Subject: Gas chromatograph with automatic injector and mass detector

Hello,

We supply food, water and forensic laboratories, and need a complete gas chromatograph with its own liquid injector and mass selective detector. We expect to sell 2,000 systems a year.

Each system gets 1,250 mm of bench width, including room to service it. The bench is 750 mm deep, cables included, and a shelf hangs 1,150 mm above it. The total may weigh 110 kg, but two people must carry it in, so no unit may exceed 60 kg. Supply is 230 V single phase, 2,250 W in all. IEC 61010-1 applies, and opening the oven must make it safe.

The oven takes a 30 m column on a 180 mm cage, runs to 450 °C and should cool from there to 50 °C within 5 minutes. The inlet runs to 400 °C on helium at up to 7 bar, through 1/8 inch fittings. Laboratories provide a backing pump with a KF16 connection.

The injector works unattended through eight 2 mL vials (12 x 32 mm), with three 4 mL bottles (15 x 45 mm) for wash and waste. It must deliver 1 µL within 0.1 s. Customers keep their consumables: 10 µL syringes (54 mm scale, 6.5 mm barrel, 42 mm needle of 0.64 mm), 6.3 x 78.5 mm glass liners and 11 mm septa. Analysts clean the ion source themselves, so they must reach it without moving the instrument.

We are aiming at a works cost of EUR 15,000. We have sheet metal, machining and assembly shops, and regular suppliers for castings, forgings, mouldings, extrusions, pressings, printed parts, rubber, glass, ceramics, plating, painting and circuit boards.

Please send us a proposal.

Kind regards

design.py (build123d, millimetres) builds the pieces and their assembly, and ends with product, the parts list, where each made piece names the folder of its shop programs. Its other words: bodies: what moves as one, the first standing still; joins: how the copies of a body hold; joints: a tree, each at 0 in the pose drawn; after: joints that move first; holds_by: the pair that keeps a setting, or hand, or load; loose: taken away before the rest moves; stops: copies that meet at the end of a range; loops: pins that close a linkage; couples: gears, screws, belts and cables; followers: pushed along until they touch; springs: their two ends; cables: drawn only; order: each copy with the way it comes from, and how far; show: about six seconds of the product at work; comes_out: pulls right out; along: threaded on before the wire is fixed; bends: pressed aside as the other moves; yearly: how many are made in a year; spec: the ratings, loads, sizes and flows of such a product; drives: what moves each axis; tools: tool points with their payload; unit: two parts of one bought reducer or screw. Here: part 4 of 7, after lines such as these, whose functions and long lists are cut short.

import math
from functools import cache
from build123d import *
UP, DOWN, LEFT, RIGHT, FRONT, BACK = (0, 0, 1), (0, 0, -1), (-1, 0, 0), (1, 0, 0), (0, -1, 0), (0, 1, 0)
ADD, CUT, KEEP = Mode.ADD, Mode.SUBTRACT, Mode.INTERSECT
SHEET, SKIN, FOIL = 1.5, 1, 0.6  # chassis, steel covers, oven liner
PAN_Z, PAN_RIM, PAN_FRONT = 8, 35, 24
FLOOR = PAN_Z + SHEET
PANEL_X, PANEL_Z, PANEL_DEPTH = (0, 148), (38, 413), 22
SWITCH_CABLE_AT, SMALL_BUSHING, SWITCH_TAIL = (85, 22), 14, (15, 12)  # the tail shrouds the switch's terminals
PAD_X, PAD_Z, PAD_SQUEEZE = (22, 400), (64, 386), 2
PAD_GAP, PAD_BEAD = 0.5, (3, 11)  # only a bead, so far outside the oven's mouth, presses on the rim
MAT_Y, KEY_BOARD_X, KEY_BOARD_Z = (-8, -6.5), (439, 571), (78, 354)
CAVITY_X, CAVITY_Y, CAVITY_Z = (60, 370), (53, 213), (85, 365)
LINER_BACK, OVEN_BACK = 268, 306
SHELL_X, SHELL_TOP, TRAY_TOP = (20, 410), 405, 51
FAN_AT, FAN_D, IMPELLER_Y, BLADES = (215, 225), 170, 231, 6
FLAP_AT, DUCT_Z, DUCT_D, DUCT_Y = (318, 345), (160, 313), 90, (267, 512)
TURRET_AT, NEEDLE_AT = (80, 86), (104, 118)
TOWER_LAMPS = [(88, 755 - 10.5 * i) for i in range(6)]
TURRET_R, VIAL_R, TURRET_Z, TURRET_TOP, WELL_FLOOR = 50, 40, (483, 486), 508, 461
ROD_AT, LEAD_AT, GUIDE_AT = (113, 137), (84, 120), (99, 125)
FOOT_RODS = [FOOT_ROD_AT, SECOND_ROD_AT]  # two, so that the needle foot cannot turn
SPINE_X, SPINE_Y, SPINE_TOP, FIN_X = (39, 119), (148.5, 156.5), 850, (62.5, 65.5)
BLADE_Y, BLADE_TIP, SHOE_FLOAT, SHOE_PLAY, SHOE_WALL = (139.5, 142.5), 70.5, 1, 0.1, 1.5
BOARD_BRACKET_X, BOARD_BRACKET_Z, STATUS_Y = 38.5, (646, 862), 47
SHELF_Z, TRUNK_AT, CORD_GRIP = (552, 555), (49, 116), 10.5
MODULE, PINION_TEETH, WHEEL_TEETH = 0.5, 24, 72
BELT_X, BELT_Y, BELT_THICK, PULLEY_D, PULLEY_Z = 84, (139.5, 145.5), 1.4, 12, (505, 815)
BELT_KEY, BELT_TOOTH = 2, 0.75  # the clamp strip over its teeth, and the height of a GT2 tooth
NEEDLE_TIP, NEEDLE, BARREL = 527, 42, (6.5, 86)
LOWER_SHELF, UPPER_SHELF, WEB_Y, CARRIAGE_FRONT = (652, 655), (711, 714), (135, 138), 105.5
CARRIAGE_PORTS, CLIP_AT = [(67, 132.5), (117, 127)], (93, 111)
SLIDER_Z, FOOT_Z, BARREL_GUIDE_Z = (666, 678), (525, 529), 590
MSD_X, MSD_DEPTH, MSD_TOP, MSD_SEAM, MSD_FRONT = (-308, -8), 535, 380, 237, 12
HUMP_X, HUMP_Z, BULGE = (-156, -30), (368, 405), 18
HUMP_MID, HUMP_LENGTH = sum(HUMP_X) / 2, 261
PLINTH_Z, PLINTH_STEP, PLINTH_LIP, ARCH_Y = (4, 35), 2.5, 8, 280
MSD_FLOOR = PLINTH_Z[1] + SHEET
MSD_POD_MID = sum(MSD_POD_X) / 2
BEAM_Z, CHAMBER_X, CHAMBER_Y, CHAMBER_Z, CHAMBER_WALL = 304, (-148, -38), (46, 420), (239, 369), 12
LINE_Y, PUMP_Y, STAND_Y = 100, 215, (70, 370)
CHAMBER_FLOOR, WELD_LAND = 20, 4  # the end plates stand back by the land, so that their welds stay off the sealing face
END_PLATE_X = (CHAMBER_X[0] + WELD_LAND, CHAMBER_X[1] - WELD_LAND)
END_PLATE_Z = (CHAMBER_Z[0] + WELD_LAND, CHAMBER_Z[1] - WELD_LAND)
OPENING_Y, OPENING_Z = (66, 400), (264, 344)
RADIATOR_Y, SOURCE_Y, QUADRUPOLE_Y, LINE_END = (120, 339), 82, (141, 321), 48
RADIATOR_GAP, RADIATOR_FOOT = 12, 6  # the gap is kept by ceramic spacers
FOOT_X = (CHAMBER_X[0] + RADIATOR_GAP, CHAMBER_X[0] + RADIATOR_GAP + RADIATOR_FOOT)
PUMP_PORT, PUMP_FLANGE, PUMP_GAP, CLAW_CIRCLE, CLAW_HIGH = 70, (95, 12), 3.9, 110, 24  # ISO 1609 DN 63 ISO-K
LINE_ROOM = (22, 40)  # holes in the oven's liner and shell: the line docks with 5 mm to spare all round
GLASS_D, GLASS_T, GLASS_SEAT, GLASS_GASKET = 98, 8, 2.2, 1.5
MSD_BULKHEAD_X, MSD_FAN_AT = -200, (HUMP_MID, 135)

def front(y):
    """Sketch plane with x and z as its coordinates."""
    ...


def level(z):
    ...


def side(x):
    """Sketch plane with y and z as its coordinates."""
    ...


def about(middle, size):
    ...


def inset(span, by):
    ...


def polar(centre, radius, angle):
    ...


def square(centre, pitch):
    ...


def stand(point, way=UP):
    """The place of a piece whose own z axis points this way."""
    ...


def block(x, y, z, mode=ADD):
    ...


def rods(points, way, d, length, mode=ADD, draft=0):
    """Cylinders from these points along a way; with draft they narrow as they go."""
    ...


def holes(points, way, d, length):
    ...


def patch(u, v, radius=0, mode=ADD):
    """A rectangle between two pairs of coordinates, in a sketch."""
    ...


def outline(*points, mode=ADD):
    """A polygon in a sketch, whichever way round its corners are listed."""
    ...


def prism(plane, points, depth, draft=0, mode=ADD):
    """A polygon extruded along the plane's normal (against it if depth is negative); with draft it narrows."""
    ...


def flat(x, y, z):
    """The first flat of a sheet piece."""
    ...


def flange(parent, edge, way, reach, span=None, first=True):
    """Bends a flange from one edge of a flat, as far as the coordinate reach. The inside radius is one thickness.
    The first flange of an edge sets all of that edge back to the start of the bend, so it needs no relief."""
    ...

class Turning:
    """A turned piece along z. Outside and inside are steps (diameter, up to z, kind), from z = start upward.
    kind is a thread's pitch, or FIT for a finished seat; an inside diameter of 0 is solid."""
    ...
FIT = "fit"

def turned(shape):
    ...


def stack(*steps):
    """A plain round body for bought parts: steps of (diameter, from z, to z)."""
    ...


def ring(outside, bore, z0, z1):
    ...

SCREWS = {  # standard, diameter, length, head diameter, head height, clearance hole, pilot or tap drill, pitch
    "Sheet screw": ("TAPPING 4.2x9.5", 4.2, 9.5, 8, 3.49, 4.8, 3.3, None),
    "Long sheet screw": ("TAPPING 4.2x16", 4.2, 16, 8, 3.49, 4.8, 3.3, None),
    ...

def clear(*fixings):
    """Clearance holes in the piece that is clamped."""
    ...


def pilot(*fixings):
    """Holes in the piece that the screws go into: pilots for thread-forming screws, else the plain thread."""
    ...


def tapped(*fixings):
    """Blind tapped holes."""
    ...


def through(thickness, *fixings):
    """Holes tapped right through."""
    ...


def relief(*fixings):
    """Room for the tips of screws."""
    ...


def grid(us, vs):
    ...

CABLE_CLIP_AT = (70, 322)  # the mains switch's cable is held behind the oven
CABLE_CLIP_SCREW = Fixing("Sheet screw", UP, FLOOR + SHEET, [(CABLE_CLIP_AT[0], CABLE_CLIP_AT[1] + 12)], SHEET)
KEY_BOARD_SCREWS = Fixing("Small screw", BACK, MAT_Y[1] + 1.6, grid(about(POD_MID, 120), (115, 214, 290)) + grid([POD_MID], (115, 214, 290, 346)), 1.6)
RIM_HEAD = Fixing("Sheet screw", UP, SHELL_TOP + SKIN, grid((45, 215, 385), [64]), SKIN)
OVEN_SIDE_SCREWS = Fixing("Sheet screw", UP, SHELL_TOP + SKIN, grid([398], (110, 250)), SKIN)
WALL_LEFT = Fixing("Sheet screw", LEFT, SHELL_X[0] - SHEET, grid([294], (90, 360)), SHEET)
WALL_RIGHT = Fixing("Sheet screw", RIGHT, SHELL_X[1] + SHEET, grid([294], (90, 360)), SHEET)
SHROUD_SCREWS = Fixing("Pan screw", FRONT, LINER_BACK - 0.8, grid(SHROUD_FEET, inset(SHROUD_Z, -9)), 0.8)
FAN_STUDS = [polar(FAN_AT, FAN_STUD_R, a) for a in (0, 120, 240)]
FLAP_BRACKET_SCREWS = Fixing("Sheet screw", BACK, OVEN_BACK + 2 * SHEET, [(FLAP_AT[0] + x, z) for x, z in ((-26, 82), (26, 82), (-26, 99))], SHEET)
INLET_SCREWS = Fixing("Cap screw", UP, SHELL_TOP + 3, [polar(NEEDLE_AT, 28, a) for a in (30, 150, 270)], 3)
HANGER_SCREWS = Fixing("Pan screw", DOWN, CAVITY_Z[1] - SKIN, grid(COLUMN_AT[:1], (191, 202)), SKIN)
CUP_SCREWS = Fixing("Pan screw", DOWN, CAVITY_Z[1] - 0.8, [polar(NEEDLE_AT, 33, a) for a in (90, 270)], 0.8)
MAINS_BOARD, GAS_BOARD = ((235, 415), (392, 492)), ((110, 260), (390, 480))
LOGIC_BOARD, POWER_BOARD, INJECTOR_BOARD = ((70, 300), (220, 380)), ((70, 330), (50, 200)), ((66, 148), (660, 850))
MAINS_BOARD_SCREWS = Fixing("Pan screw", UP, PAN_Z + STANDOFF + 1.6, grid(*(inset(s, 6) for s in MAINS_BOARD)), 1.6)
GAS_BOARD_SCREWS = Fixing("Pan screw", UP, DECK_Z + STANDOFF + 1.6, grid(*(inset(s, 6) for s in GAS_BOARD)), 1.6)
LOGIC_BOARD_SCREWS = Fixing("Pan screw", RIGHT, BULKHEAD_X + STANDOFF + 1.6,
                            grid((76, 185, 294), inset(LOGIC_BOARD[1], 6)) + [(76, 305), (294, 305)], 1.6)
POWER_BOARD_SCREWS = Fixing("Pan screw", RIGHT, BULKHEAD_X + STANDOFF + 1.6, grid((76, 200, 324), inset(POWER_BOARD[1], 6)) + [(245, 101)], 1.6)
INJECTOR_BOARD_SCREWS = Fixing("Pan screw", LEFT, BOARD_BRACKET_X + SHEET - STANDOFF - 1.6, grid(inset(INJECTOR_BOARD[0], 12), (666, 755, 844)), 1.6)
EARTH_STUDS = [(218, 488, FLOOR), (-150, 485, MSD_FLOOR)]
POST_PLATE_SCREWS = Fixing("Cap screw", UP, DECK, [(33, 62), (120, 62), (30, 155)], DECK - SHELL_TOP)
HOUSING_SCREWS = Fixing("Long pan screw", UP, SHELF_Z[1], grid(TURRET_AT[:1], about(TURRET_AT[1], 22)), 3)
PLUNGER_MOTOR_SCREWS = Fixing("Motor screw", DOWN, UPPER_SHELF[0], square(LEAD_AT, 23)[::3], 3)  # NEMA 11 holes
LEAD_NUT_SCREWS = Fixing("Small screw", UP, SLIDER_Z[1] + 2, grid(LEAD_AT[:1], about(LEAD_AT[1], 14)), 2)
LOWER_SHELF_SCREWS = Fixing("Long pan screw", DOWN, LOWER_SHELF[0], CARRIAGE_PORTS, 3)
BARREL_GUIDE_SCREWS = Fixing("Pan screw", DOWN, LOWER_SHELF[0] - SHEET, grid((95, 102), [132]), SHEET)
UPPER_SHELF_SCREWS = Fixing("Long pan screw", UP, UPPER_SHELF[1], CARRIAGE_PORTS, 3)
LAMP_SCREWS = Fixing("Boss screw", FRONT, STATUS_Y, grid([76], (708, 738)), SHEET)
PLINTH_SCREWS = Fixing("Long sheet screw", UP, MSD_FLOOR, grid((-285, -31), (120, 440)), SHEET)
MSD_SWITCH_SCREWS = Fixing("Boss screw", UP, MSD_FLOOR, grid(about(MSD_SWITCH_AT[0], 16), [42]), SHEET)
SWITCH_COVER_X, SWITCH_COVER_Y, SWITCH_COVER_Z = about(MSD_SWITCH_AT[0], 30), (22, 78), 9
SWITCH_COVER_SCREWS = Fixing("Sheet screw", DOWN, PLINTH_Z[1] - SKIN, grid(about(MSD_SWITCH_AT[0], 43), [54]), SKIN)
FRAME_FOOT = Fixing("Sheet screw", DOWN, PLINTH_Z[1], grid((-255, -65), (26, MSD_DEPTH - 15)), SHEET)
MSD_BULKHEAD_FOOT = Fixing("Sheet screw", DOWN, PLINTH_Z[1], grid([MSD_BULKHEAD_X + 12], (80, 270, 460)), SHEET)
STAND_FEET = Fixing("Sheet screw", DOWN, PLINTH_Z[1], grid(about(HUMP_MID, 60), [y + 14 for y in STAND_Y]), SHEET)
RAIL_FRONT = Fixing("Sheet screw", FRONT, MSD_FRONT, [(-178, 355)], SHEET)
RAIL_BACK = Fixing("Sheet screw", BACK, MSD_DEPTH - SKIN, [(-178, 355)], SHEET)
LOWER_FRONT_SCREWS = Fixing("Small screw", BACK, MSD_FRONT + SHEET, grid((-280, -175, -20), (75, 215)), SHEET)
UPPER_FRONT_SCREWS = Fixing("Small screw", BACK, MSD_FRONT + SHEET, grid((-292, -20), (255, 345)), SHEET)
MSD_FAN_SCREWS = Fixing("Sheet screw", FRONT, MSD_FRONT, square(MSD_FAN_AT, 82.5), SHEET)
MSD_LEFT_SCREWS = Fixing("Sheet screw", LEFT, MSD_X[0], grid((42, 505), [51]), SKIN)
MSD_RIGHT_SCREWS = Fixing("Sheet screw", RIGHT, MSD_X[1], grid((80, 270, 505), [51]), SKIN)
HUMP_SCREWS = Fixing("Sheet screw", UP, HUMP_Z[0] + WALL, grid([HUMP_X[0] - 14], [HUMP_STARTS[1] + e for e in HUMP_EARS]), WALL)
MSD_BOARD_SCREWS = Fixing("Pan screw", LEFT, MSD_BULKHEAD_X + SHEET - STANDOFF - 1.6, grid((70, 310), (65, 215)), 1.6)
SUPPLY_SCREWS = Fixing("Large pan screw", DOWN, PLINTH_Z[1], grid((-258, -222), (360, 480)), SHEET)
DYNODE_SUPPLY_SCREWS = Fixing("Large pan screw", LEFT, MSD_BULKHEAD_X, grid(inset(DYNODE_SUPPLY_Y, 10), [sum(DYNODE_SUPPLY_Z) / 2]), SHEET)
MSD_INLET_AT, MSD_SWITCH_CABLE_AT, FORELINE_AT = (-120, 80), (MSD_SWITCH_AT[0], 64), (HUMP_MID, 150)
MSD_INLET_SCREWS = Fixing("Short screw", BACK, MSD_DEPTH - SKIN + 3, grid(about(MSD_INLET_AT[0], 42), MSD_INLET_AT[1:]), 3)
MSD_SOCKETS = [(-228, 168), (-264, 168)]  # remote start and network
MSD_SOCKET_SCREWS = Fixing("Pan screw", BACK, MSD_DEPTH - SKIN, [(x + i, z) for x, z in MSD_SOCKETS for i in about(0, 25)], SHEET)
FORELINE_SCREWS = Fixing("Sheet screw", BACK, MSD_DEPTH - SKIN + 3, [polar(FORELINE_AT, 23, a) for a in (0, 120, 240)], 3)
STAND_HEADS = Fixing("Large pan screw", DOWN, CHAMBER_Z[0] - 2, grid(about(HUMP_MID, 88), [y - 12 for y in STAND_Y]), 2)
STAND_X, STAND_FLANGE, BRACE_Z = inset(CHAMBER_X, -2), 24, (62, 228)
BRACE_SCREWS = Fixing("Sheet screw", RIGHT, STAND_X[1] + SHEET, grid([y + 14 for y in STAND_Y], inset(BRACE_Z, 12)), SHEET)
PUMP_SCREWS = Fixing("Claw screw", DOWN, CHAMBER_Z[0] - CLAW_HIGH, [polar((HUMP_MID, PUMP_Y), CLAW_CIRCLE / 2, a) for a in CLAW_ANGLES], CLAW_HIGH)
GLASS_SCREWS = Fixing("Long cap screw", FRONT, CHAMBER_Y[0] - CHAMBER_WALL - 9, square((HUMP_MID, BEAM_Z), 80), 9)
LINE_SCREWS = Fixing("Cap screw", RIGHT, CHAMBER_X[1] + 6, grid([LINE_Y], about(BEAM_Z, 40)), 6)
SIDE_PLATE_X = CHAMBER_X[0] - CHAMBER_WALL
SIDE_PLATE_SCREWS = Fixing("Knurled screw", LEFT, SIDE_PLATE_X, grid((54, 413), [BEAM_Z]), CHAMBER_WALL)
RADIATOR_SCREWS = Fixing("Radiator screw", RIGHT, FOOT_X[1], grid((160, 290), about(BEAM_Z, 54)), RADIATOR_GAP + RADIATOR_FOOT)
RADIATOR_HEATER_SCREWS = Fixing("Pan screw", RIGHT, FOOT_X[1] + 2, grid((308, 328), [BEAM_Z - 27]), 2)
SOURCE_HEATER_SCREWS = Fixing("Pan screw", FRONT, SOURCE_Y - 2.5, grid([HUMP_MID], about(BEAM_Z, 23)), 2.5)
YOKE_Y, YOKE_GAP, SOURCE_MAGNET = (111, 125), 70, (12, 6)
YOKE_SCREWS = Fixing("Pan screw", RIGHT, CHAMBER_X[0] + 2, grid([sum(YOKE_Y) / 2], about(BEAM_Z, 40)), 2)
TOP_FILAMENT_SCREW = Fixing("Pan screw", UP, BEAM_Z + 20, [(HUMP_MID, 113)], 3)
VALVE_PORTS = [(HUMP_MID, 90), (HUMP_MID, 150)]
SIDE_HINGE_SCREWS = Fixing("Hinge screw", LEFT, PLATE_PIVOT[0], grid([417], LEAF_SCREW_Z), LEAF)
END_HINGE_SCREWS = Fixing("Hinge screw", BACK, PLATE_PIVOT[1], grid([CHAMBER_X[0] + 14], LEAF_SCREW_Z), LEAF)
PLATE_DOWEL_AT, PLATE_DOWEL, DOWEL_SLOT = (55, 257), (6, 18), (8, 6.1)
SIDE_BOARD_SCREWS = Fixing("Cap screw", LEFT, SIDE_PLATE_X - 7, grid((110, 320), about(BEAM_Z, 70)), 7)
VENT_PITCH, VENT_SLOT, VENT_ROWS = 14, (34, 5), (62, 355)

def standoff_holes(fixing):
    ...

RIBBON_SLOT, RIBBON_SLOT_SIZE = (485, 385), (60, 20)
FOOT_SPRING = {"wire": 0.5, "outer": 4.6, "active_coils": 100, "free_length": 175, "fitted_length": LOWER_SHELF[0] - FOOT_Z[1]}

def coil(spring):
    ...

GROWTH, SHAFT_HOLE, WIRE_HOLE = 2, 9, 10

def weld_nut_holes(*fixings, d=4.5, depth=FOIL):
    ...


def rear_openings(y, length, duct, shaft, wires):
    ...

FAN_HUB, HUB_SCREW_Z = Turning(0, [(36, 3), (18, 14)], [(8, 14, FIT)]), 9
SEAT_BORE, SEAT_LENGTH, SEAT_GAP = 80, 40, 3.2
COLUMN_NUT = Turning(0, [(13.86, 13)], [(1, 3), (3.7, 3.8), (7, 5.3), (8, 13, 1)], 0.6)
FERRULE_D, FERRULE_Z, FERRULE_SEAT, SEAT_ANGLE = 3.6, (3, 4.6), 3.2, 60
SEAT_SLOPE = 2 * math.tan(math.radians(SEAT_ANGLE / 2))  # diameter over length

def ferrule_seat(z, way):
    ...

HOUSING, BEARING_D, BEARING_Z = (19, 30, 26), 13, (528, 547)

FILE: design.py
def make_bearing_housing():
    with BuildPart() as housing:
        block(about(TURRET_AT[0], HOUSING[0]), about(TURRET_AT[1], HOUSING[1]), (SHELF_Z[0] - HOUSING[2], SHELF_Z[0]))
        holes([(*TURRET_AT, SHELF_Z[0])], DOWN, BEARING_D, SHELF_Z[0] - BEARING_Z[0])
        holes([(*TURRET_AT, SHELF_Z[0])], DOWN, 11, HOUSING[2])
        tapped(HOUSING_SCREWS)
    return housing.part


BEARING_SPACER = Turning(0, [(12.9, BEARING_Z[1] - BEARING_Z[0] - 5)], [(11, BEARING_Z[1] - BEARING_Z[0] - 5)], 0.2)


def make_bearing_spacer():
    return turned(BEARING_SPACER)


SHAFT_SPACER = Turning(0, [(7.8, BEARING_SPACER.end)], [(6.1, BEARING_SPACER.end)], 0.2)


def make_shaft_spacer():
    return turned(SHAFT_SPACER)


SHAFT_Z = TURRET_TOP - 2.3
TURRET_SHAFT = Turning(0, [(6, 2.3), (12, 6.3), (8, BEARING_Z[0] - SHAFT_Z), (6, 570 - SHAFT_Z, FIT)], [(3, 9, 0.5), (2.5, 11), (0, 570 - SHAFT_Z)])
SHAFT_FLATS, SHAFT_FLAT = [(0, 2.3), (556 - SHAFT_Z, 570 - SHAFT_Z)], 2.5
GEAR_SCREW_Z = 560


def make_turret_shaft():
    with BuildPart() as shaft:
        TURRET_SHAFT.revolve()
        for span in SHAFT_FLATS:
            block((SHAFT_FLAT, 3), (-3, 3), span, CUT)
    return shaft.part


BACKLASH = 0.05


def cut_teeth(teeth, z0, z1):
    """Involute gaps of 20 degrees, with a tooth on +x."""
    pitch = MODULE * teeth / 2
    base, root, tip = pitch * math.cos(math.radians(20)), pitch - 1.25 * MODULE, pitch + MODULE + 0.1

    def involute(r):
        angle = math.acos(min(base / r, 1))
        return math.tan(angle) - angle

    def flank(r, hand):
        half_gap = math.pi / (2 * teeth) + BACKLASH / (2 * pitch) - involute(pitch) + involute(r)
        return polar((0, 0), r, hand * math.degrees(half_gap))

    with BuildSketch() as gap:
        with BuildLine():
            flanks = [Spline(*[flank(root + (tip - root) * i / 5, hand) for i in range(6)]) for hand in (1, -1)]
            Line(flanks[0] @ 0, flanks[1] @ 0)
            Line(flanks[0] @ 1, flanks[1] @ 1)
        make_face()
    with BuildSketch(level(z0)) as gaps:
        with PolarLocations(0, teeth, 180 / teeth):
            add(gap.sketch)
    extrude(gaps.sketch, z1 - z0, dir=UP, mode=CUT)


WHEEL_Z, PINION_Z = SHELF_Z[0], 556
WHEEL_BLANK = Turning(0, [(8, 4), (14, 12), (MODULE * (WHEEL_TEETH + 2), 17)], [(6, 17, FIT)], 0.1)
PINION_BLANK = Turning(0, [(10.5, 7.5), (MODULE * (PINION_TEETH + 2), 13.5)], [(5, 13.5, FIT)], 0.1)
HOME_MARK = (10, -11)


def make_turret_wheel():
    with BuildPart() as wheel:
        WHEEL_BLANK.revolve()
        cut_teeth(WHEEL_TEETH, *WHEEL_BLANK.outside[-1][1:3])
        holes([(0, 0, GEAR_SCREW_Z - WHEEL_Z)], RIGHT, 3, 8)
        holes([(*HOME_MARK, WHEEL_BLANK.end)], DOWN, 3, 5)
    return wheel.part


def make_turret_pinion():
    with BuildPart() as pinion:
        PINION_BLANK.revolve()
        cut_teeth(PINION_TEETH, *PINION_BLANK.outside[-1][1:3])
        holes([(0, 0, GEAR_SCREW_Z - PINION_Z)], RIGHT, 3, 6)
    return pinion.part


CARRIAGE_X, BELT_RUN = (CARRIAGE_PORTS[0][0] - 4.2, ROD_AT[0] + 8), BELT_X + PULLEY_D / 2
KEY_BACK = BELT_RUN + BELT_TOOTH - BELT_KEY  # in mesh, key and belt fill their channel of 2.65
SHOE_X, SHOE_Y = (FIN_X[1] + SHOE_FLOAT, BLADE_TIP + SHOE_FLOAT + SHOE_WALL), inset(BLADE_Y, -SHOE_WALL)
FORK_BACK, FORK_END = SHOE_X[1] + 2.2, 147.5


def shoe_outline(gap=0, mode=ADD):
    """A rib keys the shoe into the carriage's fork."""
    patch(inset(SHOE_X, -gap), inset(SHOE_Y, -gap), mode=mode)
    patch(about(BLADE_TIP, 2 + 2 * gap), (SHOE_Y[1], SHOE_Y[1] + 1 + gap), mode=mode)


def shoe_section():
    with BuildSketch(level(LOWER_SHELF[1])) as section:
        shoe_outline()
        patch((SHOE_X[0], BLADE_TIP + SHOE_FLOAT), inset(BLADE_Y, -SHOE_PLAY), mode=CUT)
    return section.sketch


def make_guide_shoe():
    with BuildPart() as shoe:
        extrude(shoe_section(), UPPER_SHELF[0] - LOWER_SHELF[1])
    return shoe.part


def carriage_section(bore):
    with BuildSketch(level(LOWER_SHELF[1])) as section:
        patch((CARRIAGE_X[0], ROD_AT[0] - 6), WEB_Y)
        patch((SHOE_X[0], FORK_BACK), (WEB_Y[1], FORK_END))
        shoe_outline(mode=CUT)
        patch((BELT_RUN - 5, BELT_RUN + BELT_THICK + 3), (WEB_Y[1], FORK_END))
        patch((KEY_BACK, BELT_RUN), inset(BELT_Y, -0.1), mode=CUT)  # holds the toothed key in mesh with the belt
        patch((BELT_RUN - 0.5, BELT_RUN + BELT_THICK), (BELT_Y[0] - 0.1, 148), mode=CUT)
        with Locations(*CARRIAGE_PORTS):
            Circle(3.8)
        with Locations(ROD_AT):
            Circle(8)
            Circle(bore / 2, mode=CUT)
    return section.sketch


def make_carriage():
    with BuildPart() as carriage:
        extrude(carriage_section(10), UPPER_SHELF[0] - LOWER_SHELF[1])
        tapped(LOWER_SHELF_SCREWS, UPPER_SHELF_SCREWS)
    return carriage.part


def carriage_shelf(z, fixing):
    with BuildSketch(level(z[0])) as shelf:
        patch(CARRIAGE_X, (CARRIAGE_FRONT, WEB_Y[1]), 2)
        patch((ROD_AT[0] - 8, CARRIAGE_X[1]), (130, ROD_AT[1] + 8), 2)
        patch((BELT_RUN - 6, BELT_RUN - 0.6), (WEB_Y[0], 146))  # the belt's key bears on this tab
        patch((BLADE_TIP + SHOE_FLOAT, FORK_BACK), (WEB_Y[0], SHOE_Y[1]))  # and the guide shoe on this
        for spot, d in ((ROD_AT, 8.6), (GUIDE_AT, 4), *[(p, 3.1) for p in FOOT_RODS]):
            with Locations(spot):
                Circle(d / 2, mode=CUT)
    extrude(shelf.sketch, z[1] - z[0])
    clear(fixing)


def make_syringe_shelf():
    with BuildPart() as shelf:
        carriage_shelf(LOWER_SHELF, LOWER_SHELF_SCREWS)
        holes([(*NEEDLE_AT, LOWER_SHELF[0])], UP, BARREL[0] + 0.1, 3)
        block(about(NEEDLE_AT[0], BARREL[0] + 0.1), (100, NEEDLE_AT[1]), LOWER_SHELF, CUT)
        holes([(*CLIP_AT, LOWER_SHELF[0])], UP, 3, 3)
        through(3, BARREL_GUIDE_SCREWS)
    return shelf.part


def make_barrel_guide():
    """The syringe is dropped through its eye, and then swung back into the shelf."""
    with BuildPart() as guide:
        leg = flat((91, NEEDLE_AT[0] + 6), (126, 126 + SHEET), (BARREL_GUIDE_Z, LOWER_SHELF[0]))
        flange(leg, UP, BACK, 136, (91, 105.5))
        flange(leg, DOWN, FRONT, NEEDLE_AT[1] - 6, about(NEEDLE_AT[0], 12))
        holes([(*NEEDLE_AT, BARREL_GUIDE_Z)], UP, BARREL[0] + 0.3, SHEET)
        clear(BARREL_GUIDE_SCREWS)
    return guide.part


def make_motor_shelf():
    with BuildPart() as shelf:
        carriage_shelf(UPPER_SHELF, UPPER_SHELF_SCREWS)
        holes([(*LEAD_AT, UPPER_SHELF[0])], UP, 22.4, 3)
        clear(PLUNGER_MOTOR_SCREWS)
    return shelf.part


SLIDER_PLAN = [(77, 109), (113.2, 109), (113.2, 122.5), (105.5, 131), (77, 131)]
BUTTON_Z, BUTTON_D = (667, 671), 6


def make_plunger_slider():
    with BuildPart() as slider:
        prism(level(SLIDER_Z[0]), SLIDER_PLAN, SLIDER_Z[1] - SLIDER_Z[0])
        holes([(*LEAD_AT, SLIDER_Z[0])], UP, 8, SLIDER_Z[1] - SLIDER_Z[0])
        holes([(*GUIDE_AT, SLIDER_Z[0])], UP, 4.1, SLIDER_Z[1] - SLIDER_Z[0])
        holes([(*NEEDLE_AT, SLIDER_Z[0])], UP, BUTTON_D + 0.1, BUTTON_Z[1] - SLIDER_Z[0])  # it is lowered over the plunger's button
        holes(LEAD_NUT_SCREWS.points(2), DOWN, LEAD_NUT_SCREWS.core, SLIDER_Z[1] - SLIDER_Z[0])
        holes([(*NEEDLE_AT, sum(BUTTON_Z) / 2)], FRONT, 3, 10)  # the thumbscrew faces the door
    return slider.part


THUMBSCREW = Turning(0, [(3, 6.1, 0.5), (2.3, 7), (10, 13)])  # its head is knurled


def make_thumbscrew():
    return turned(THUMBSCREW)


def two_eyes(first, second, radius):
    """A link's outline from one point to another."""
    middle = (Vector(first) + Vector(second)) / 2
    with Locations(middle):
        SlotCenterToCenter(math.dist(first, second), 2 * radius, math.degrees(math.atan2(second[1] - first[1], second[0] - first[0])))


def make_syringe_clip():
    """It swings clockwise off the syringe's flange: its slot for the plunger is an arc round the thumbscrew."""
    arm = Vector(NEEDLE_AT) - Vector(CLIP_AT)
    with BuildLine() as swing:
        CenterArc(CLIP_AT, arm.length, math.degrees(math.atan2(arm.Y, arm.X)), 45)
    with BuildPart() as clip:
        with BuildSketch() as blank:
            two_eyes(CLIP_AT, NEEDLE_AT, 4)
            with Locations(CLIP_AT):
                Circle(1.6, mode=CUT)
            SlotArc(swing.wire(), 2, mode=CUT)
            fillet(blank.vertices().sort_by_distance(swing.wire() @ 1)[:2], 0.5)  # the slot's mouth
        extrude(amount=2)
    return clip.part


FOOT_FUNNEL = 4


def make_needle_foot():
    with BuildPart() as foot:
        with BuildSketch(level(FOOT_Z[0])):
            outline(NEEDLE_AT, *FOOT_RODS)
            offset(amount=4)
        extrude(amount=FOOT_Z[1] - FOOT_Z[0])
        with Locations((*NEEDLE_AT, FOOT_Z[1])):  # leads a new syringe's needle in
            CounterSinkHole(0.5, FOOT_FUNNEL / 2, FOOT_Z[1] - FOOT_Z[0], 90)
        holes([(*p, FOOT_Z[0]) for p in FOOT_RODS], UP, 3, FOOT_Z[1] - FOOT_Z[0])
    return foot.part


FOOT_ROD, FOOT_ROD_HEAD = UPPER_SHELF[1] - FOOT_Z[0], (5, 1.5)


def make_foot_rod():
    with BuildPart() as rod:
        stack((3, 0, FOOT_ROD), (FOOT_ROD_HEAD[0], FOOT_ROD, FOOT_ROD + FOOT_ROD_HEAD[1]))
    return rod.part


def make_foot_spring():
    return coil(FOOT_SPRING)


# ---------------------------------------------------------------- Detector chassis and vacuum system, all
def make_detector_floor():
    with BuildPart() as floor:
        pan = flat(inset(MSD_X, SKIN), (MSD_FRONT, MSD_DEPTH - SKIN), (PLINTH_Z[1], MSD_FLOOR))
        for edge in (LEFT, RIGHT):
            flange(pan, edge, UP, 62, (32, MSD_DEPTH - 20))
        clear(PLINTH_SCREWS, MSD_SWITCH_SCREWS, FRAME_FOOT, MSD_BULKHEAD_FOOT, STAND_FEET, SUPPLY_SCREWS)
        pilot(MSD_LEFT_SCREWS, MSD_RIGHT_SCREWS, SWITCH_COVER_SCREWS)
        holes(EARTH_STUDS[1:], DOWN, 4, SHEET)
        holes([(*MSD_SWITCH_CABLE_AT, MSD_FLOOR)], DOWN, SMALL_BUSHING, SHEET)
    return floor.part


def make_switch_cover():
    """Shuts the mains switch's terminals and cable in under the earthed floor; the switch's body fills its front."""
    with BuildPart() as cover:
        bottom = flat(SWITCH_COVER_X, SWITCH_COVER_Y, (SWITCH_COVER_Z, SWITCH_COVER_Z + SKIN))
        for edge, reach in zip((LEFT, RIGHT), inset(SWITCH_COVER_X, -12)):
            wall = flange(bottom, edge, UP, PLINTH_Z[1], (SWITCH_COVER_Y[0], SWITCH_COVER_Y[1] - 2.5))
            flange(wall, UP, edge, reach, (36, wall[1][1]))
        flange(bottom, BACK, UP, PLINTH_Z[1] - 0.5, inset(SWITCH_COVER_X, 2.5))
        clear(SWITCH_COVER_SCREWS)
    return cover.part


def detector_end(y, way):
    web = flat(inset(MSD_X, 3), y, (MSD_FLOOR, MSD_TOP - SKIN))
    start = y[way == FRONT]
    flange(web, DOWN, way, start + 22 * way[1], inset(MSD_X, 8))
    for edge in (LEFT, RIGHT):
        flange(web, edge, way, start + 14 * way[1], (70, 360))
    block((HUMP_X[0] - 4, MSD_X[1]), y, (HUMP_Z[0] - 2, MSD_TOP), CUT)
    pilot(FRAME_FOOT)


def make_detector_front_frame():
    with BuildPart() as frame:
        detector_end((MSD_FRONT, MSD_FRONT + SHEET), BACK)
        with BuildSketch(front(MSD_FRONT + SHEET)):
            patch(about(HUMP_MID, 90), about(BEAM_Z, 84), 4)
            patch(about(MSD_POD_MID, 40), (285, 315), 4)
            with Locations(MSD_FAN_AT):
                Circle(44)
        extrude(amount=SHEET, mode=CUT)
        clear(LOWER_FRONT_SCREWS, UPPER_FRONT_SCREWS, MSD_FAN_SCREWS, RAIL_FRONT)
    return frame.part


def make_detector_rear_panel():
    y = MSD_DEPTH - SKIN
    with BuildPart() as panel:
        detector_end((y - SHEET, y), FRONT)
        with BuildSketch(front(y)):
            with Locations((-242, 250)), GridLocations(VENT_PITCH, 44, 6, 3):
                SlotOverall(*VENT_SLOT, rotation=90)
            with Locations((HUMP_MID, 250)), GridLocations(VENT_PITCH, 44, 7, 3):
                SlotOverall(*VENT_SLOT, rotation=90)
            with Locations(FORELINE_AT):
                Circle(17)
            patch(about(MSD_INLET_AT[0], 32.5), about(MSD_INLET_AT[1], 24.5), 2)  # IEC C20 cut-out
            for (x, z), (wide, high) in zip(MSD_SOCKETS, ((18, 10.5), (16.5, 14.5))):  # D-sub 9 and RJ45 cut-outs
                patch(about(x, wide), about(z, high), 0.5)
        extrude(amount=SHEET, mode=CUT)
        clear(RAIL_BACK, MSD_SOCKET_SCREWS)
        pilot(MSD_INLET_SCREWS, FORELINE_SCREWS)
    return panel.part


def make_detector_rail():
    with BuildPart() as rail:
        top = flat((-196, HUMP_X[0] + 4), (MSD_FRONT + SHEET, MSD_DEPTH - SKIN - SHEET), (HUMP_Z[0] - SHEET, HUMP_Z[0]))
        for edge in (FRONT, BACK):
            flange(top, edge, DOWN, 346, (-191, -164))
        flange(top, LEFT, UP, MSD_TOP - 2)  # upward, so that the side plate swings under it
        pilot(RAIL_FRONT, RAIL_BACK, HUMP_SCREWS)
    return rail.part


MSD_GROMMETS, MSD_GROMMET_D = [(330, 85), (330, 170)], 24


def make_detector_bulkhead():
    with BuildPart() as bulkhead:
        web = flat((MSD_BULKHEAD_X, MSD_BULKHEAD_X + SHEET), (40, 506), (MSD_FLOOR, 238))
        flange(web, DOWN, RIGHT, MSD_BULKHEAD_X + 22, web[1])
        flange(web, UP, RIGHT, MSD_BULKHEAD_X + 14, web[1])
        pilot(MSD_BULKHEAD_FOOT)
        clear(DYNODE_SUPPLY_SCREWS)
        standoff_holes(MSD_BOARD_SCREWS)
        holes([(MSD_BULKHEAD_X, *p) for p in MSD_GROMMETS], RIGHT, MSD_GROMMET_D, SHEET)
    return bulkhead.part


def make_chamber_stand():
    """Its web starts at y = 0."""
    with BuildPart() as stand_:
        web = flat(STAND_X, (0, 2), (MSD_FLOOR, CHAMBER_Z[0]))
        for edge in (DOWN, LEFT, RIGHT):
            flange(web, edge, BACK, STAND_FLANGE)
        flange(web, UP, FRONT, -22)
        holes([(STAND_X[1], y - STAND_Y[0], z) for y, z in BRACE_SCREWS.spots[:2]], LEFT, BRACE_SCREWS.core, 2)
        holes([(HUMP_MID, 0, MSD_FAN_AT[1])], BACK, 84, 2)
        holes([(x, y - STAND_Y[0], MSD_FLOOR) for x, y in STAND_FEET.spots[::2]], UP, STAND_FEET.core, 2)
        holes([(x, y - STAND_Y[0], CHAMBER_Z[0]) for x, y in STAND_HEADS.spots[::2]], DOWN, STAND_HEADS.clearance, 2)
    return stand_.part


def make_stand_brace():
    """A shear panel between the two stands' flanges: it holds the chamber fore and aft."""
    with BuildPart() as brace:
        with BuildSketch(side(STAND_X[1])):
            patch((STAND_Y[0] + 4, STAND_Y[1] + STAND_FLANGE), BRACE_Z, 4)
        extrude(amount=SHEET)
        clear(BRACE_SCREWS)
    return brace.part


OPENING_R, SEAL_GROOVE = 10, (4, 2.3)
LINE_PORT, LINE_SEAT, VALVE_SEAT = 16.1, (20.8, 1.6), (12.8, 1.6)  # the seats take O-rings 16 x 2 and 8 x 2


def seal_groove(radius):
    return ring(2 * radius + SEAL_GROOVE[0], 2 * radius - SEAL_GROOVE[0], 0, SEAL_GROOVE[1])


def chamber_section(stock=0):
    """The stock is faced off the side plate's seat once the end plates are welded on."""
    with BuildSketch(front(CHAMBER_Y[1])) as section:
        patch((CHAMBER_X[0] - stock, CHAMBER_X[1]), CHAMBER_Z)
        patch(inset(CHAMBER_X, CHAMBER_WALL), (CHAMBER_Z[0] + CHAMBER_FLOOR, CHAMBER_Z[1] - CHAMBER_WALL), 4, CUT)
    return section.sketch


def make_vacuum_chamber():
    with BuildPart() as chamber:
        extrude(chamber_section(), CHAMBER_Y[1] - CHAMBER_Y[0])
        with BuildSketch(side(CHAMBER_X[0])):
            patch(OPENING_Y, OPENING_Z, OPENING_R)
        extrude(amount=CHAMBER_WALL, mode=CUT)
        holes([(HUMP_MID, PUMP_Y, CHAMBER_Z[0])], UP, PUMP_PORT, CHAMBER_FLOOR)  # takes the centring ring of DN 63 ISO-K
        holes([(CHAMBER_X[1], LINE_Y, BEAM_Z)], LEFT, LINE_PORT, CHAMBER_WALL)
        holes([(CHAMBER_X[1], LINE_Y, BEAM_Z)], LEFT, *LINE_SEAT)
        for d, depth in ((8, CHAMBER_WALL), VALVE_SEAT):
            holes([(*p, CHAMBER_Z[1]) for p in VALVE_PORTS], DOWN, d, depth)
        holes([(CHAMBER_X[0], *PLATE_DOWEL_AT)], RIGHT, PLATE_DOWEL[0], PLATE_DOWEL[1] / 2 + 1)
        tapped(SIDE_PLATE_SCREWS, STAND_HEADS, PUMP_SCREWS, LINE_SCREWS)
    return chamber.part


VIEW_PORT, VIEW_SEAL_R = 76, 44


def make_front_end_plate():
    face = CHAMBER_Y[0] - CHAMBER_WALL
    with BuildPart() as plate:
        block(END_PLATE_X, (face, CHAMBER_Y[0]), END_PLATE_Z)
        holes([(HUMP_MID, face, BEAM_Z)], BACK, VIEW_PORT, CHAMBER_WALL)
        holes([(HUMP_MID, face, BEAM_Z)], BACK, GLASS_D + 0.3, GLASS_SEAT)
        add(stand((HUMP_MID, face + GLASS_SEAT, BEAM_Z), BACK) * seal_groove(VIEW_SEAL_R), mode=CUT)
        tapped(GLASS_SCREWS)
    return plate.part


def make_rear_end_plate():
    with BuildPart() as plate:
        block(END_PLATE_X, (CHAMBER_Y[1], CHAMBER_Y[1] + CHAMBER_WALL), END_PLATE_Z)
        tapped(END_HINGE_SCREWS)
    return plate.part


def make_glass_frame():
    with BuildPart() as frame:
        with BuildSketch(front(GLASS_SCREWS.seat + 2)):
            patch(about(HUMP_MID, 100), about(BEAM_Z, 100), 6)
            with Locations((HUMP_MID, BEAM_Z)):
                Circle(41, mode=CUT)
        extrude(amount=2)
        clear(GLASS_SCREWS)
    return frame.part


def make_glass_gasket():
    return ring(GLASS_D, 82, 0, GLASS_GASKET)


SIDE_PLATE_Y, SIDE_PLATE_Z, SEAL_OFFSET = (CHAMBER_Y[0], 430), about(BEAM_Z, 112), 5


def seal_path(grown, mode=ADD):
    patch(inset(OPENING_Y, -SEAL_OFFSET - grown), inset(OPENING_Z, -SEAL_OFFSET - grown), OPENING_R + SEAL_OFFSET + grown, mode)


RF_AT = (sum(QUADRUPOLE_Y) / 2, BEAM_Z + 20)  # under the side board's coils
REAR_PORTS = square((366, BEAM_Z), 32)  # radiator heater, multiplier's horn, signal, dynode
FEEDTHROUGHS = [(SIDE_PLATE_X, y, z) for y, z in ((95, BEAM_Z), REAR_PORTS[0], RF_AT, *REAR_PORTS[1:])]
HORN_PORT, SIGNAL_PORT, DYNODE_PORT = FEEDTHROUGHS[3:]
DYNODE_CERAMIC, SIGNAL_SOCKET = (28, 14), 16  # how far they stand out of the flange; the ceramic also into the vacuum


def make_side_plate():
    with BuildPart() as plate:
        block((SIDE_PLATE_X, CHAMBER_X[0]), SIDE_PLATE_Y, SIDE_PLATE_Z)
        with BuildSketch(side(CHAMBER_X[0])):
            seal_path(SEAL_GROOVE[0] / 2)
            seal_path(-SEAL_GROOVE[0] / 2, CUT)
        extrude(amount=-SEAL_GROOVE[1], mode=CUT)
        with BuildSketch(side(SIDE_PLATE_X)):
            with Locations(PLATE_DOWEL_AT):
                SlotOverall(*DOWEL_SLOT)
        extrude(amount=CHAMBER_WALL, mode=CUT)
        clear(SIDE_PLATE_SCREWS)
        tapped(RADIATOR_SCREWS, YOKE_SCREWS, SIDE_HINGE_SCREWS, SIDE_BOARD_SCREWS)
        holes(FEEDTHROUGHS, RIGHT, 16.2, CHAMBER_WALL)
    return plate.part


RADIATOR_D, RADIATOR_BORE, RF_HOLE, LUG_SLOT = 42, 30.1, 16, 10
RADIATOR_SET_Y = (RADIATOR_Y[0] + 9, RADIATOR_Y[1] - 6)  # set screws on the source and the multiplier
PLUNGER_Y = about(RF_AT[0], 60)  # spring plungers on the quadrupole
PUMPING_SLOT, PUMPING_Y = (44, 14), [RF_AT[0] + 60 * i for i in (-1, 0, 1)]
PIN_SLOT_END = RADIATOR_Y[0] + 20


def radiator_section(stock=0):
    with BuildSketch(front(RADIATOR_Y[1])) as section:
        patch((FOOT_X[0] - stock, FOOT_X[1]), about(BEAM_Z, 68))
        patch((FOOT_X[0], HUMP_MID), about(BEAM_Z, 5))
        with Locations((HUMP_MID, BEAM_Z)):
            Circle(RADIATOR_D / 2)
            Circle(RADIATOR_BORE / 2 - stock, mode=CUT)
    return section.sketch


def make_radiator():
    with BuildPart() as radiator:
        extrude(radiator_section(), RADIATOR_Y[1] - RADIATOR_Y[0])
        with BuildSketch(level(BEAM_Z)):
            with Locations(*grid([HUMP_MID], PUMPING_Y)):
                SlotOverall(*PUMPING_SLOT, rotation=90)
        extrude(amount=RADIATOR_D / 2, both=True, mode=CUT)
        block((HUMP_MID, HUMP_MID + RADIATOR_D), (RADIATOR_Y[0], PIN_SLOT_END), about(BEAM_Z, LUG_SLOT), CUT)  # for the lenses' pins
        holes([(FOOT_X[0], *RF_AT)], RIGHT, RF_HOLE, RADIATOR_FOOT)
        clear(RADIATOR_SCREWS)
        through(RADIATOR_FOOT, RADIATOR_HEATER_SCREWS)
        for d, places in ((3, RADIATOR_SET_Y), (4, PLUNGER_Y)):
            holes([(HUMP_MID, y, BEAM_Z) for y in places], UP, d, RADIATOR_D)
    return radiator.part

def make_magnet_yoke():
    """Carries a magnet behind each filament, whose field leads the electrons through the source."""
    elbow = (CHAMBER_X[0] + 22, sum(YOKE_Y) / 2)
    with BuildPart() as yoke:
        base = flat((CHAMBER_X[0], YOKE_SCREWS.seat), YOKE_Y, about(BEAM_Z, YOKE_GAP + 4))
        for edge in (UP, DOWN):
            z = flange(base, edge, RIGHT, elbow[0], YOKE_Y)[2]
            with BuildSketch(level(z[0])):
                two_eyes(elbow, (HUMP_MID, LINE_Y), (YOKE_Y[1] - YOKE_Y[0]) / 2)
            extrude(amount=2)
        clear(YOKE_SCREWS)
    return yoke.part


SOURCE_BODY = Turning(0, [(34, 38), (30, 56, FIT)], [(6, 6, FIT), (14, 27.5), (22, 56)])
ION_LENS, LENS_PIN = Turning(0, [(18, 3)], [(3, 3)], 0.2), (1.5, 5, 25)  # the pin's diameter and the radii of its ends
LENS_PITCH, LENS_STACK = 8.5, SOURCE_BODY.inside[-1][1]  # each lens lies in a ceramic cup
LENS_Y = [SOURCE_Y + LENS_STACK + LENS_PITCH * i - ION_LENS.end for i in (1, 2, 3)]
SOURCE_PORT, SOURCE_FUNNEL = 4, 12  # the line ends in the funnel, which swings off it with the side plate
LUG_SLOT_START, LUG_SLOT_FLOOR = LENS_STACK + 4.5, 9
SOURCE_HEATER_HOLES = [(0, BEAM_Z - z, 0) for _, z in SOURCE_HEATER_SCREWS.spots]


def make_source_body():
    with BuildPart() as source:
        SOURCE_BODY.revolve()
        with Locations(stand((SOURCE_BODY.outside[0][0] / 2, 0, LINE_Y - SOURCE_Y), RIGHT)):
            CounterSinkHole(SOURCE_PORT / 2, SOURCE_FUNNEL / 2, 14, 90)
        holes([(0, -20, LINE_Y - SOURCE_Y)], BACK, 3, 40)
        holes([(0, -20, TOP_FILAMENT_SCREW.spots[0][1] - SOURCE_Y)], BACK, 3, 40)
        with BuildSketch(side(LUG_SLOT_FLOOR)):  # keys the cups, passes the pins and vents the lenses
            SlotCenterPoint((0, SOURCE_BODY.end), (0, LUG_SLOT_START), LUG_SLOT)
        extrude(amount=10, mode=CUT)
        holes(SOURCE_HEATER_HOLES, UP, 3, SOURCE_HEATER_SCREWS.tap_depth())
        holes(SOURCE_HEATER_HOLES, UP, SOURCE_HEATER_SCREWS.core, SOURCE_HEATER_SCREWS.drill_depth())
    return source.part


def make_ion_lens():
    with BuildPart() as lens:
        ION_LENS.revolve()
        holes([(LENS_PIN[1], 0, ION_LENS.end / 2)], RIGHT, LENS_PIN[0], 5)
    return lens.part


# The copper tube carries the jacket's heat to the source; it touches only the far end of the flange's thin neck.
LINE_FLANGE = Turning(0, [(16, 8, FIT), (52, 14), (15, 50)], [(13, 44), (8.1, 50)])
LINE_TIP = Turning(0, [(12, 20), (6.6, 22), (8, 29, 1), (4.5, 31)], [(8.1, 16), (2.5, 21), (1.5, 31)])
LINE_D, LINE_BORE, LINE_TUBE = 8, 2, (HUMP_MID + 16.5, LINE_END + LINE_TIP.inside[0][2])
# A felt ring on the tip is pressed between the jacket and the oven's liner; it covers the liner's hole wherever the line docks.
LINE_PACKING = (36, 11.6, 0, CAVITY_X[0] - FOIL + 0.4 - LINE_END)
LINE_FLANGE_X = CHAMBER_X[1] - LINE_FLANGE.outside[0][2]
JACKET_X = LINE_FLANGE_X + LINE_FLANGE.end + 1


def make_line_flange():
    with BuildPart() as plate:
        LINE_FLANGE.revolve()
        holes([(0, z - BEAM_Z, 8) for _, z in LINE_SCREWS.spots], UP, LINE_SCREWS.clearance, 6)
    return plate.part


def make_line_tube():
    return ring(LINE_D, LINE_BORE, 0, LINE_TUBE[1] - LINE_TUBE[0])


def make_line_tip():
    with BuildPart() as tip:
        LINE_TIP.revolve()
        ferrule_seat(LINE_TIP.end, DOWN)
    return tip.part


# ---------------------------------------------------------------- Circuit boards, bare
BOARD = 1.6


SOCKETS = {  # measured from each board's first corner
    "mains": {"inlet": (26, 86), "switch": (33.6, 14), "transformer": (11, 52), "heater": (84, 14), "fan": (100, 86), "door": (70, 86),
              "relay": (128, 48)},
    "power": {"transformer": (246, 26), "mains": (246, 56), "flaps": (246, 80), "inlet": (246, 104), "logic": (100, 138), "fan": (190, 138)},
    "logic": {"power": (100, 14), "keys": (14, 60), "display": (14, 115), "oven": (216, 24), "computer": (216, 48), "remote": (216, 72),
              "injector": (216, 98), "inlet": (216, 126), "pneumatics": (170, 146)},
    "pneumatics": {"logic": (115, 10), "fan": (75, 10), "valve 1": (20, 10), "valve 2": (33, 10), "valve 3": (46, 10), "inlet": (60, 10),
                   "supply": (92, 10), "total": (22, 80), "purge": (38, 80)},
    "keys": {"logic": (66, 240)},
    "injector": {"lift": (41, 30), "plunger": (41, 46), "lamps": (41, 66), "door": (41, 114), "turret home": (41, 126), "carriage home": (41, 138),
                 "turret": (41, 150), "link": (41, 163)}}


def board_holes(spans, fixing, flipped=False):
    """Mounting holes, measured from the board's first corner."""
    return [(u - spans[0][0], spans[1][1] - v if flipped else v - spans[1][0]) for u, v in fixing.spots]


def bare_board(spans, fixing, flipped=False):
    with BuildPart() as board:
        block((0, spans[0][1] - spans[0][0]), (0, spans[1][1] - spans[1][0]), (0, BOARD))
        holes([(*p, 0) for p in board_holes(spans, fixing, flipped)], UP, 3.2, BOARD)
    return board.part


HEAVY_FUSES_AT = [(22.2, 50), (61, 34)]  # the 16 A holders have a fixing hole in the middle


def make_mains_board():
    with BuildPart() as board:
        add(bare_board(MAINS_BOARD, MAINS_BOARD_SCREWS))
        holes([(*p, 0) for p in HEAVY_FUSES_AT], UP, 2.7, BOARD)
    return board.part


def make_power_board():
    return bare_board(POWER_BOARD, POWER_BOARD_SCREWS)


def make_logic_board():
    return bare_board(LOGIC_BOARD, LOGIC_BOARD_SCREWS)


def make_pneumatics_board():
    return bare_board(GAS_BOARD, GAS_BOARD_SCREWS)


def make_key_board():
    return bare_board((KEY_BOARD_X, KEY_BOARD_Z), KEY_BOARD_SCREWS)


def make_injector_board():
    return bare_board(INJECTOR_BOARD, INJECTOR_BOARD_SCREWS, True)


# ---------------------------------------------------------------- Bought pieces, modelled simply
def solid_of(*steps):
    with BuildPart() as piece:
        stack(*steps)
    return piece.part


def hexagon(flats, z0, z1):
    with BuildSketch(level(z0)) as head:
        RegularPolygon(flats / 2, 6, major_radius=False)
    extrude(head.sketch, z1 - z0)


def screw(name):
    standard, d, length, head, high, *_ = SCREWS[name]
    with BuildPart() as piece:
        stack((d, -length, 0), (head, 0, high))
        chamfer(piece.edges().sort_by(Axis.Z)[0], 0.3 * d if standard.startswith("TAPPING") else 0.1 * d)
        fillet(piece.edges().sort_by(Axis.Z)[-1], 0.55 * high if standard.startswith(("TAPPING", "ISO7045")) else 0.4)
        if standard.startswith("ISO4762"):
            with BuildSketch(level(high)):
                RegularPolygon(0.375 * d, 6, major_radius=False)
            extrude(amount=-0.55 * d, mode=CUT)
        elif not standard.startswith("knurled"):
            for x, y in ((0.45 * head, 0.1 * head), (0.1 * head, 0.45 * head)):
                block(about(0, x), about(0, y), (high / 2, high), CUT)
    return piece.part


def nut(flats, d, high):
    with BuildPart() as piece:
        hexagon(flats, 0, high)
        holes([(0, 0, 0)], UP, d, high)
    return piece.part


def lock_nut(flats, d, high, collar):
    with BuildPart() as piece:
        hexagon(flats, 0, high)
        stack((0.94 * flats, high, collar))
        holes([(0, 0, 0)], UP, d, collar)
    return piece.part


def long_bolt():
    with BuildPart() as piece:
        hexagon(13, 0, 5.3)
        stack((8, -90, 0))
    return piece.part


def clinch_nut(d, body, high, shank):
    with BuildPart() as piece:
        stack((shank, -0.9, 0), (body, 0, high))
        holes([(0, 0, -0.9)], UP, d, high + 0.9)
    return piece.part


def weld_nut():
    with BuildPart() as piece:
        hexagon(7.5, 0, 3)
        stack((4.45, -0.55, 0))
        holes([(0, 0, -0.55)], UP, 3, 4)
    return piece.part


def column_ferrule():
    """In the column nut's frame."""
    with BuildPart() as piece:
        stack((FERRULE_D, *FERRULE_Z))
        rods([(0, 0, FERRULE_Z[1])], UP, FERRULE_D, (FERRULE_D - 1.5) / SEAT_SLOPE, draft=SEAT_ANGLE / 2)
        holes([(0, 0, 0)], UP, 0.45, COLUMN_NUT.end)
    return piece.part


def o_ring(bore, cord):
    with BuildPart() as piece:
        Torus((bore + cord) / 2, cord / 2)
    return piece.part


def rivet():
    with BuildPart() as piece:
        stack((3, -3.8, 0))
        with BuildSketch(Plane.XZ):
            for z, way in ((0, 1), (-3.8, -1)):
                with BuildLine():
                    ThreePointArc((2.625, z), (1.6, z + way * 1.3), (0, z + way * 1.8))
                    Polyline((0, z + way * 1.8), (0, z), (2.625, z))
                make_face()
        revolve(axis=Axis.Z)
    return piece.part


def status_lamps():
    y = STATUS_Y + SHEET
    with BuildPart() as piece:
        rods([(x, y, z) for x, z in TOWER_LAMPS], FRONT, 3, 4.2)
        fillet(piece.edges().group_by(Axis.Y)[0], 1.4)
        block((72, 93), (y, y + 8), (TOWER_LAMPS[-1][1] - 5, TOWER_LAMPS[0][1] + 5))
        pilot(LAMP_SCREWS)
    return piece.part


def bushing(d, bore, length, collar=2):
    """For a hole of diameter d, with its collar on z = 0."""
    with BuildPart() as piece:
        stack((d, -length, 0), (d + 3, 0, collar))
        holes([(0, 0, -length)], UP, bore, length + collar)
    return piece.part


def cord_grip(hole, bore, thick):
    """Slit, so that its barb springs through a sheet of this thickness."""
    with BuildPart() as piece:
        add(bushing(hole - 0.1, bore, thick + 0.1))
        rods([(0, 0, -thick - 0.1)], DOWN, hole + 0.7, 4, draft=15)
        holes([(0, 0, 0)], DOWN, bore, 8)
        block(about(0, 1.2), (0, hole), (-8, 2), CUT)
    return piece.part


def cable_clip():
    x, y = CABLE_CLIP_AT
    with BuildPart() as piece:
        rods([(x - 6, y, FLOOR + 5)], RIGHT, 10, 12)
        block(about(x, 12), (y, y + 18), (FLOOR, CABLE_CLIP_SCREW.seat))
        holes([(x - 6, y, FLOOR + 5)], RIGHT, 8, 12)
        clear(CABLE_CLIP_SCREW)
    return piece.part


def slot_grommet():
    long, wide = RIBBON_SLOT_SIZE
    with BuildPart() as piece:
        for z, high, grown, mode in ((-1.5, 1.5, 4, ADD), (0, SHEET, 0, ADD), (SHEET, 1.5, 4, ADD), (-1.5, SHEET + 3, -3, CUT)):
            with BuildSketch(level(z)):
                SlotOverall(long + grown, wide + grown)
            extrude(amount=high, mode=mode)
    return piece.part


def rubber_foot():
    with BuildPart() as piece:
        rods([(0, 0, 0)], DOWN, 20, PAN_Z, draft=11)
    return piece.part


NEMA17, LONG_NEMA17, NEMA11 = (42, 34, 31, 3), (42, 48, 31, 3), (28, 32, 23, 2.5)  # side, length, hole pitch, thread
LIFT_BRAKE = (28, 36)  # length, diameter


def stepper_stator(frame, behind=0, across=22):
    """An encoder or a brake may stand behind it."""
    size, length, pitch, thread = frame
    with BuildPart() as piece:
        block(about(0, size), about(0, size), (-length, 0))
        chamfer(piece.edges().filter_by(Axis.Z), size / 14)
        stack((22, 0, 2))
        if behind:
            stack((across, -length - behind, -length))
        holes([(*p, 0) for p in square((0, 0), pitch)], DOWN, thread, 5)
        holes([(0, 0, 2)], DOWN, 5.1, length - 2)
        holes([(0, 0, -6)], DOWN, size / 2 + 0.4, length - 14)
    return piece.part


def stepper_rotor(frame, shaft, flat_from=None):
    size, length = frame[:2]
    with BuildPart() as piece:
        stack((5, 4.1 - length, shaft), (size / 2, 8.1 - length, -6.1))
        if flat_from:
            block((2, 3), (-3, 3), (flat_from, shaft), CUT)
    return piece.part


def stepper_threads(frame):
    return [{"male": False, "d": frame[3], "pitch": 0.5 if frame[3] == 3 else 0.45, "from": [*p, 0], "to": [*p, -5]} for p in square((0, 0), frame[2])]


FAN_MOTOR_Y = OVEN_BACK + SHEET + 0.8


def fan_stator():
    with BuildPart() as piece:
        stack((140, -3, 0), (84, -25, -3), (92, -70, -25), (84, -92, -70))
        holes([(x - FAN_AT[0], z - FAN_AT[1], 0) for x, z in FAN_STUDS], DOWN, 4.5, 3)
        holes([(0, 0, 0)], DOWN, 8.1, 86)
        holes([(0, 0, -25)], DOWN, 46, 45)
    return piece.part


def fan_rotor():
    tip = FAN_MOTOR_Y - IMPELLER_Y + FAN_HUB.end
    with BuildPart() as piece:
        stack((7.98, -85, tip), (45, -69.9, -25.1))
        block((3.5, 5), (-4, 4), (tip - 12, tip), CUT)
    return piece.part


def box_fan(size, thick, pitch):
    with BuildPart() as piece:
        block(about(0, size), about(0, size), (0, thick))
        fillet(piece.edges().filter_by(Axis.Z), 4)
        holes([(0, 0, 0)], UP, size - 4, thick)
        holes([(*p, 0) for p in square((0, 0), pitch)], UP, 3.3, thick)
        stack((0.42 * size, 0, thick - 1))
        with Locations((0, 0, thick / 2)), PolarLocations(size / 3, 7):
            Box(size / 3, 1.2, thick - 3, (35, 0, 0))
    return piece.part


def roof_insulation():
    with BuildPart() as piece:
        block(inset(CAVITY_X, 1.5), (CAVITY_Y[0] + 1.5, LINER_BACK - 1.5), (CAVITY_Z[1] + FOIL, SHELL_TOP - SKIN))
        holes([(*NEEDLE_AT, CAVITY_Z[1])], UP, 38, 40)
        holes(INLET_SCREWS.points() + POST_PLATE_SCREWS.points(), DOWN, 9, 16)
        relief(RIM_HEAD)
        weld_nut_holes(CUP_SCREWS, HANGER_SCREWS, d=10, depth=8)
    return piece.part


def side_insulation(x):
    with BuildPart() as piece:
        block(x, (CAVITY_Y[0] + 1.3, LINER_BACK + FOIL), (TRAY_TOP, SHELL_TOP - SKIN - 0.5))
        holes([(SHELL_X[0], LINE_Y, BEAM_Z)], RIGHT, LINE_ROOM[1], 40)
        relief(RIM_HEAD, OVEN_SIDE_SCREWS)
        holes(POST_PLATE_SCREWS.points(), DOWN, 9, 16)
    return piece.part


def rear_insulation():
    with BuildPart() as piece:
        block(inset(SHELL_X, 2.5), (LINER_BACK + FOIL, OVEN_BACK), (TRAY_TOP, SHELL_TOP - SKIN))
        rear_openings(LINER_BACK, 40, DUCT_D + 0.2, SHAFT_HOLE, WIRE_HOLE)
        relief(WALL_LEFT, WALL_RIGHT, FLAP_BRACKET_SCREWS)
        weld_nut_holes(SHROUD_SCREWS, d=10, depth=8)
    return piece.part


def slab(x, y, z):
    with BuildPart() as piece:
        block(x, y, z)
    return piece.part


def door_pad():
    with BuildPart() as piece:
        block(PAD_X, (PANEL_DEPTH, CAVITY_Y[0] - SKIN - PAD_GAP), PAD_Z)
        fillet(piece.edges().filter_by(Axis.Y), 6)
        with BuildSketch(front(CAVITY_Y[0] - SKIN - PAD_GAP)):
            for by, mode in zip(PAD_BEAD[::-1], (ADD, CUT)):
                patch(inset(CAVITY_X, -by), inset(CAVITY_Z, -by), by, mode)
        extrude(amount=-PAD_GAP - PAD_SQUEEZE)
    return piece.part


def flap_seat():
    with BuildPart() as piece:
        add(ring(DUCT_D - 2.1, SEAT_BORE, 0, SEAT_LENGTH))
        block((-DUCT_D, SEAT_GAP), about(0, DUCT_D), (0, SEAT_LENGTH), CUT)
    return piece.part
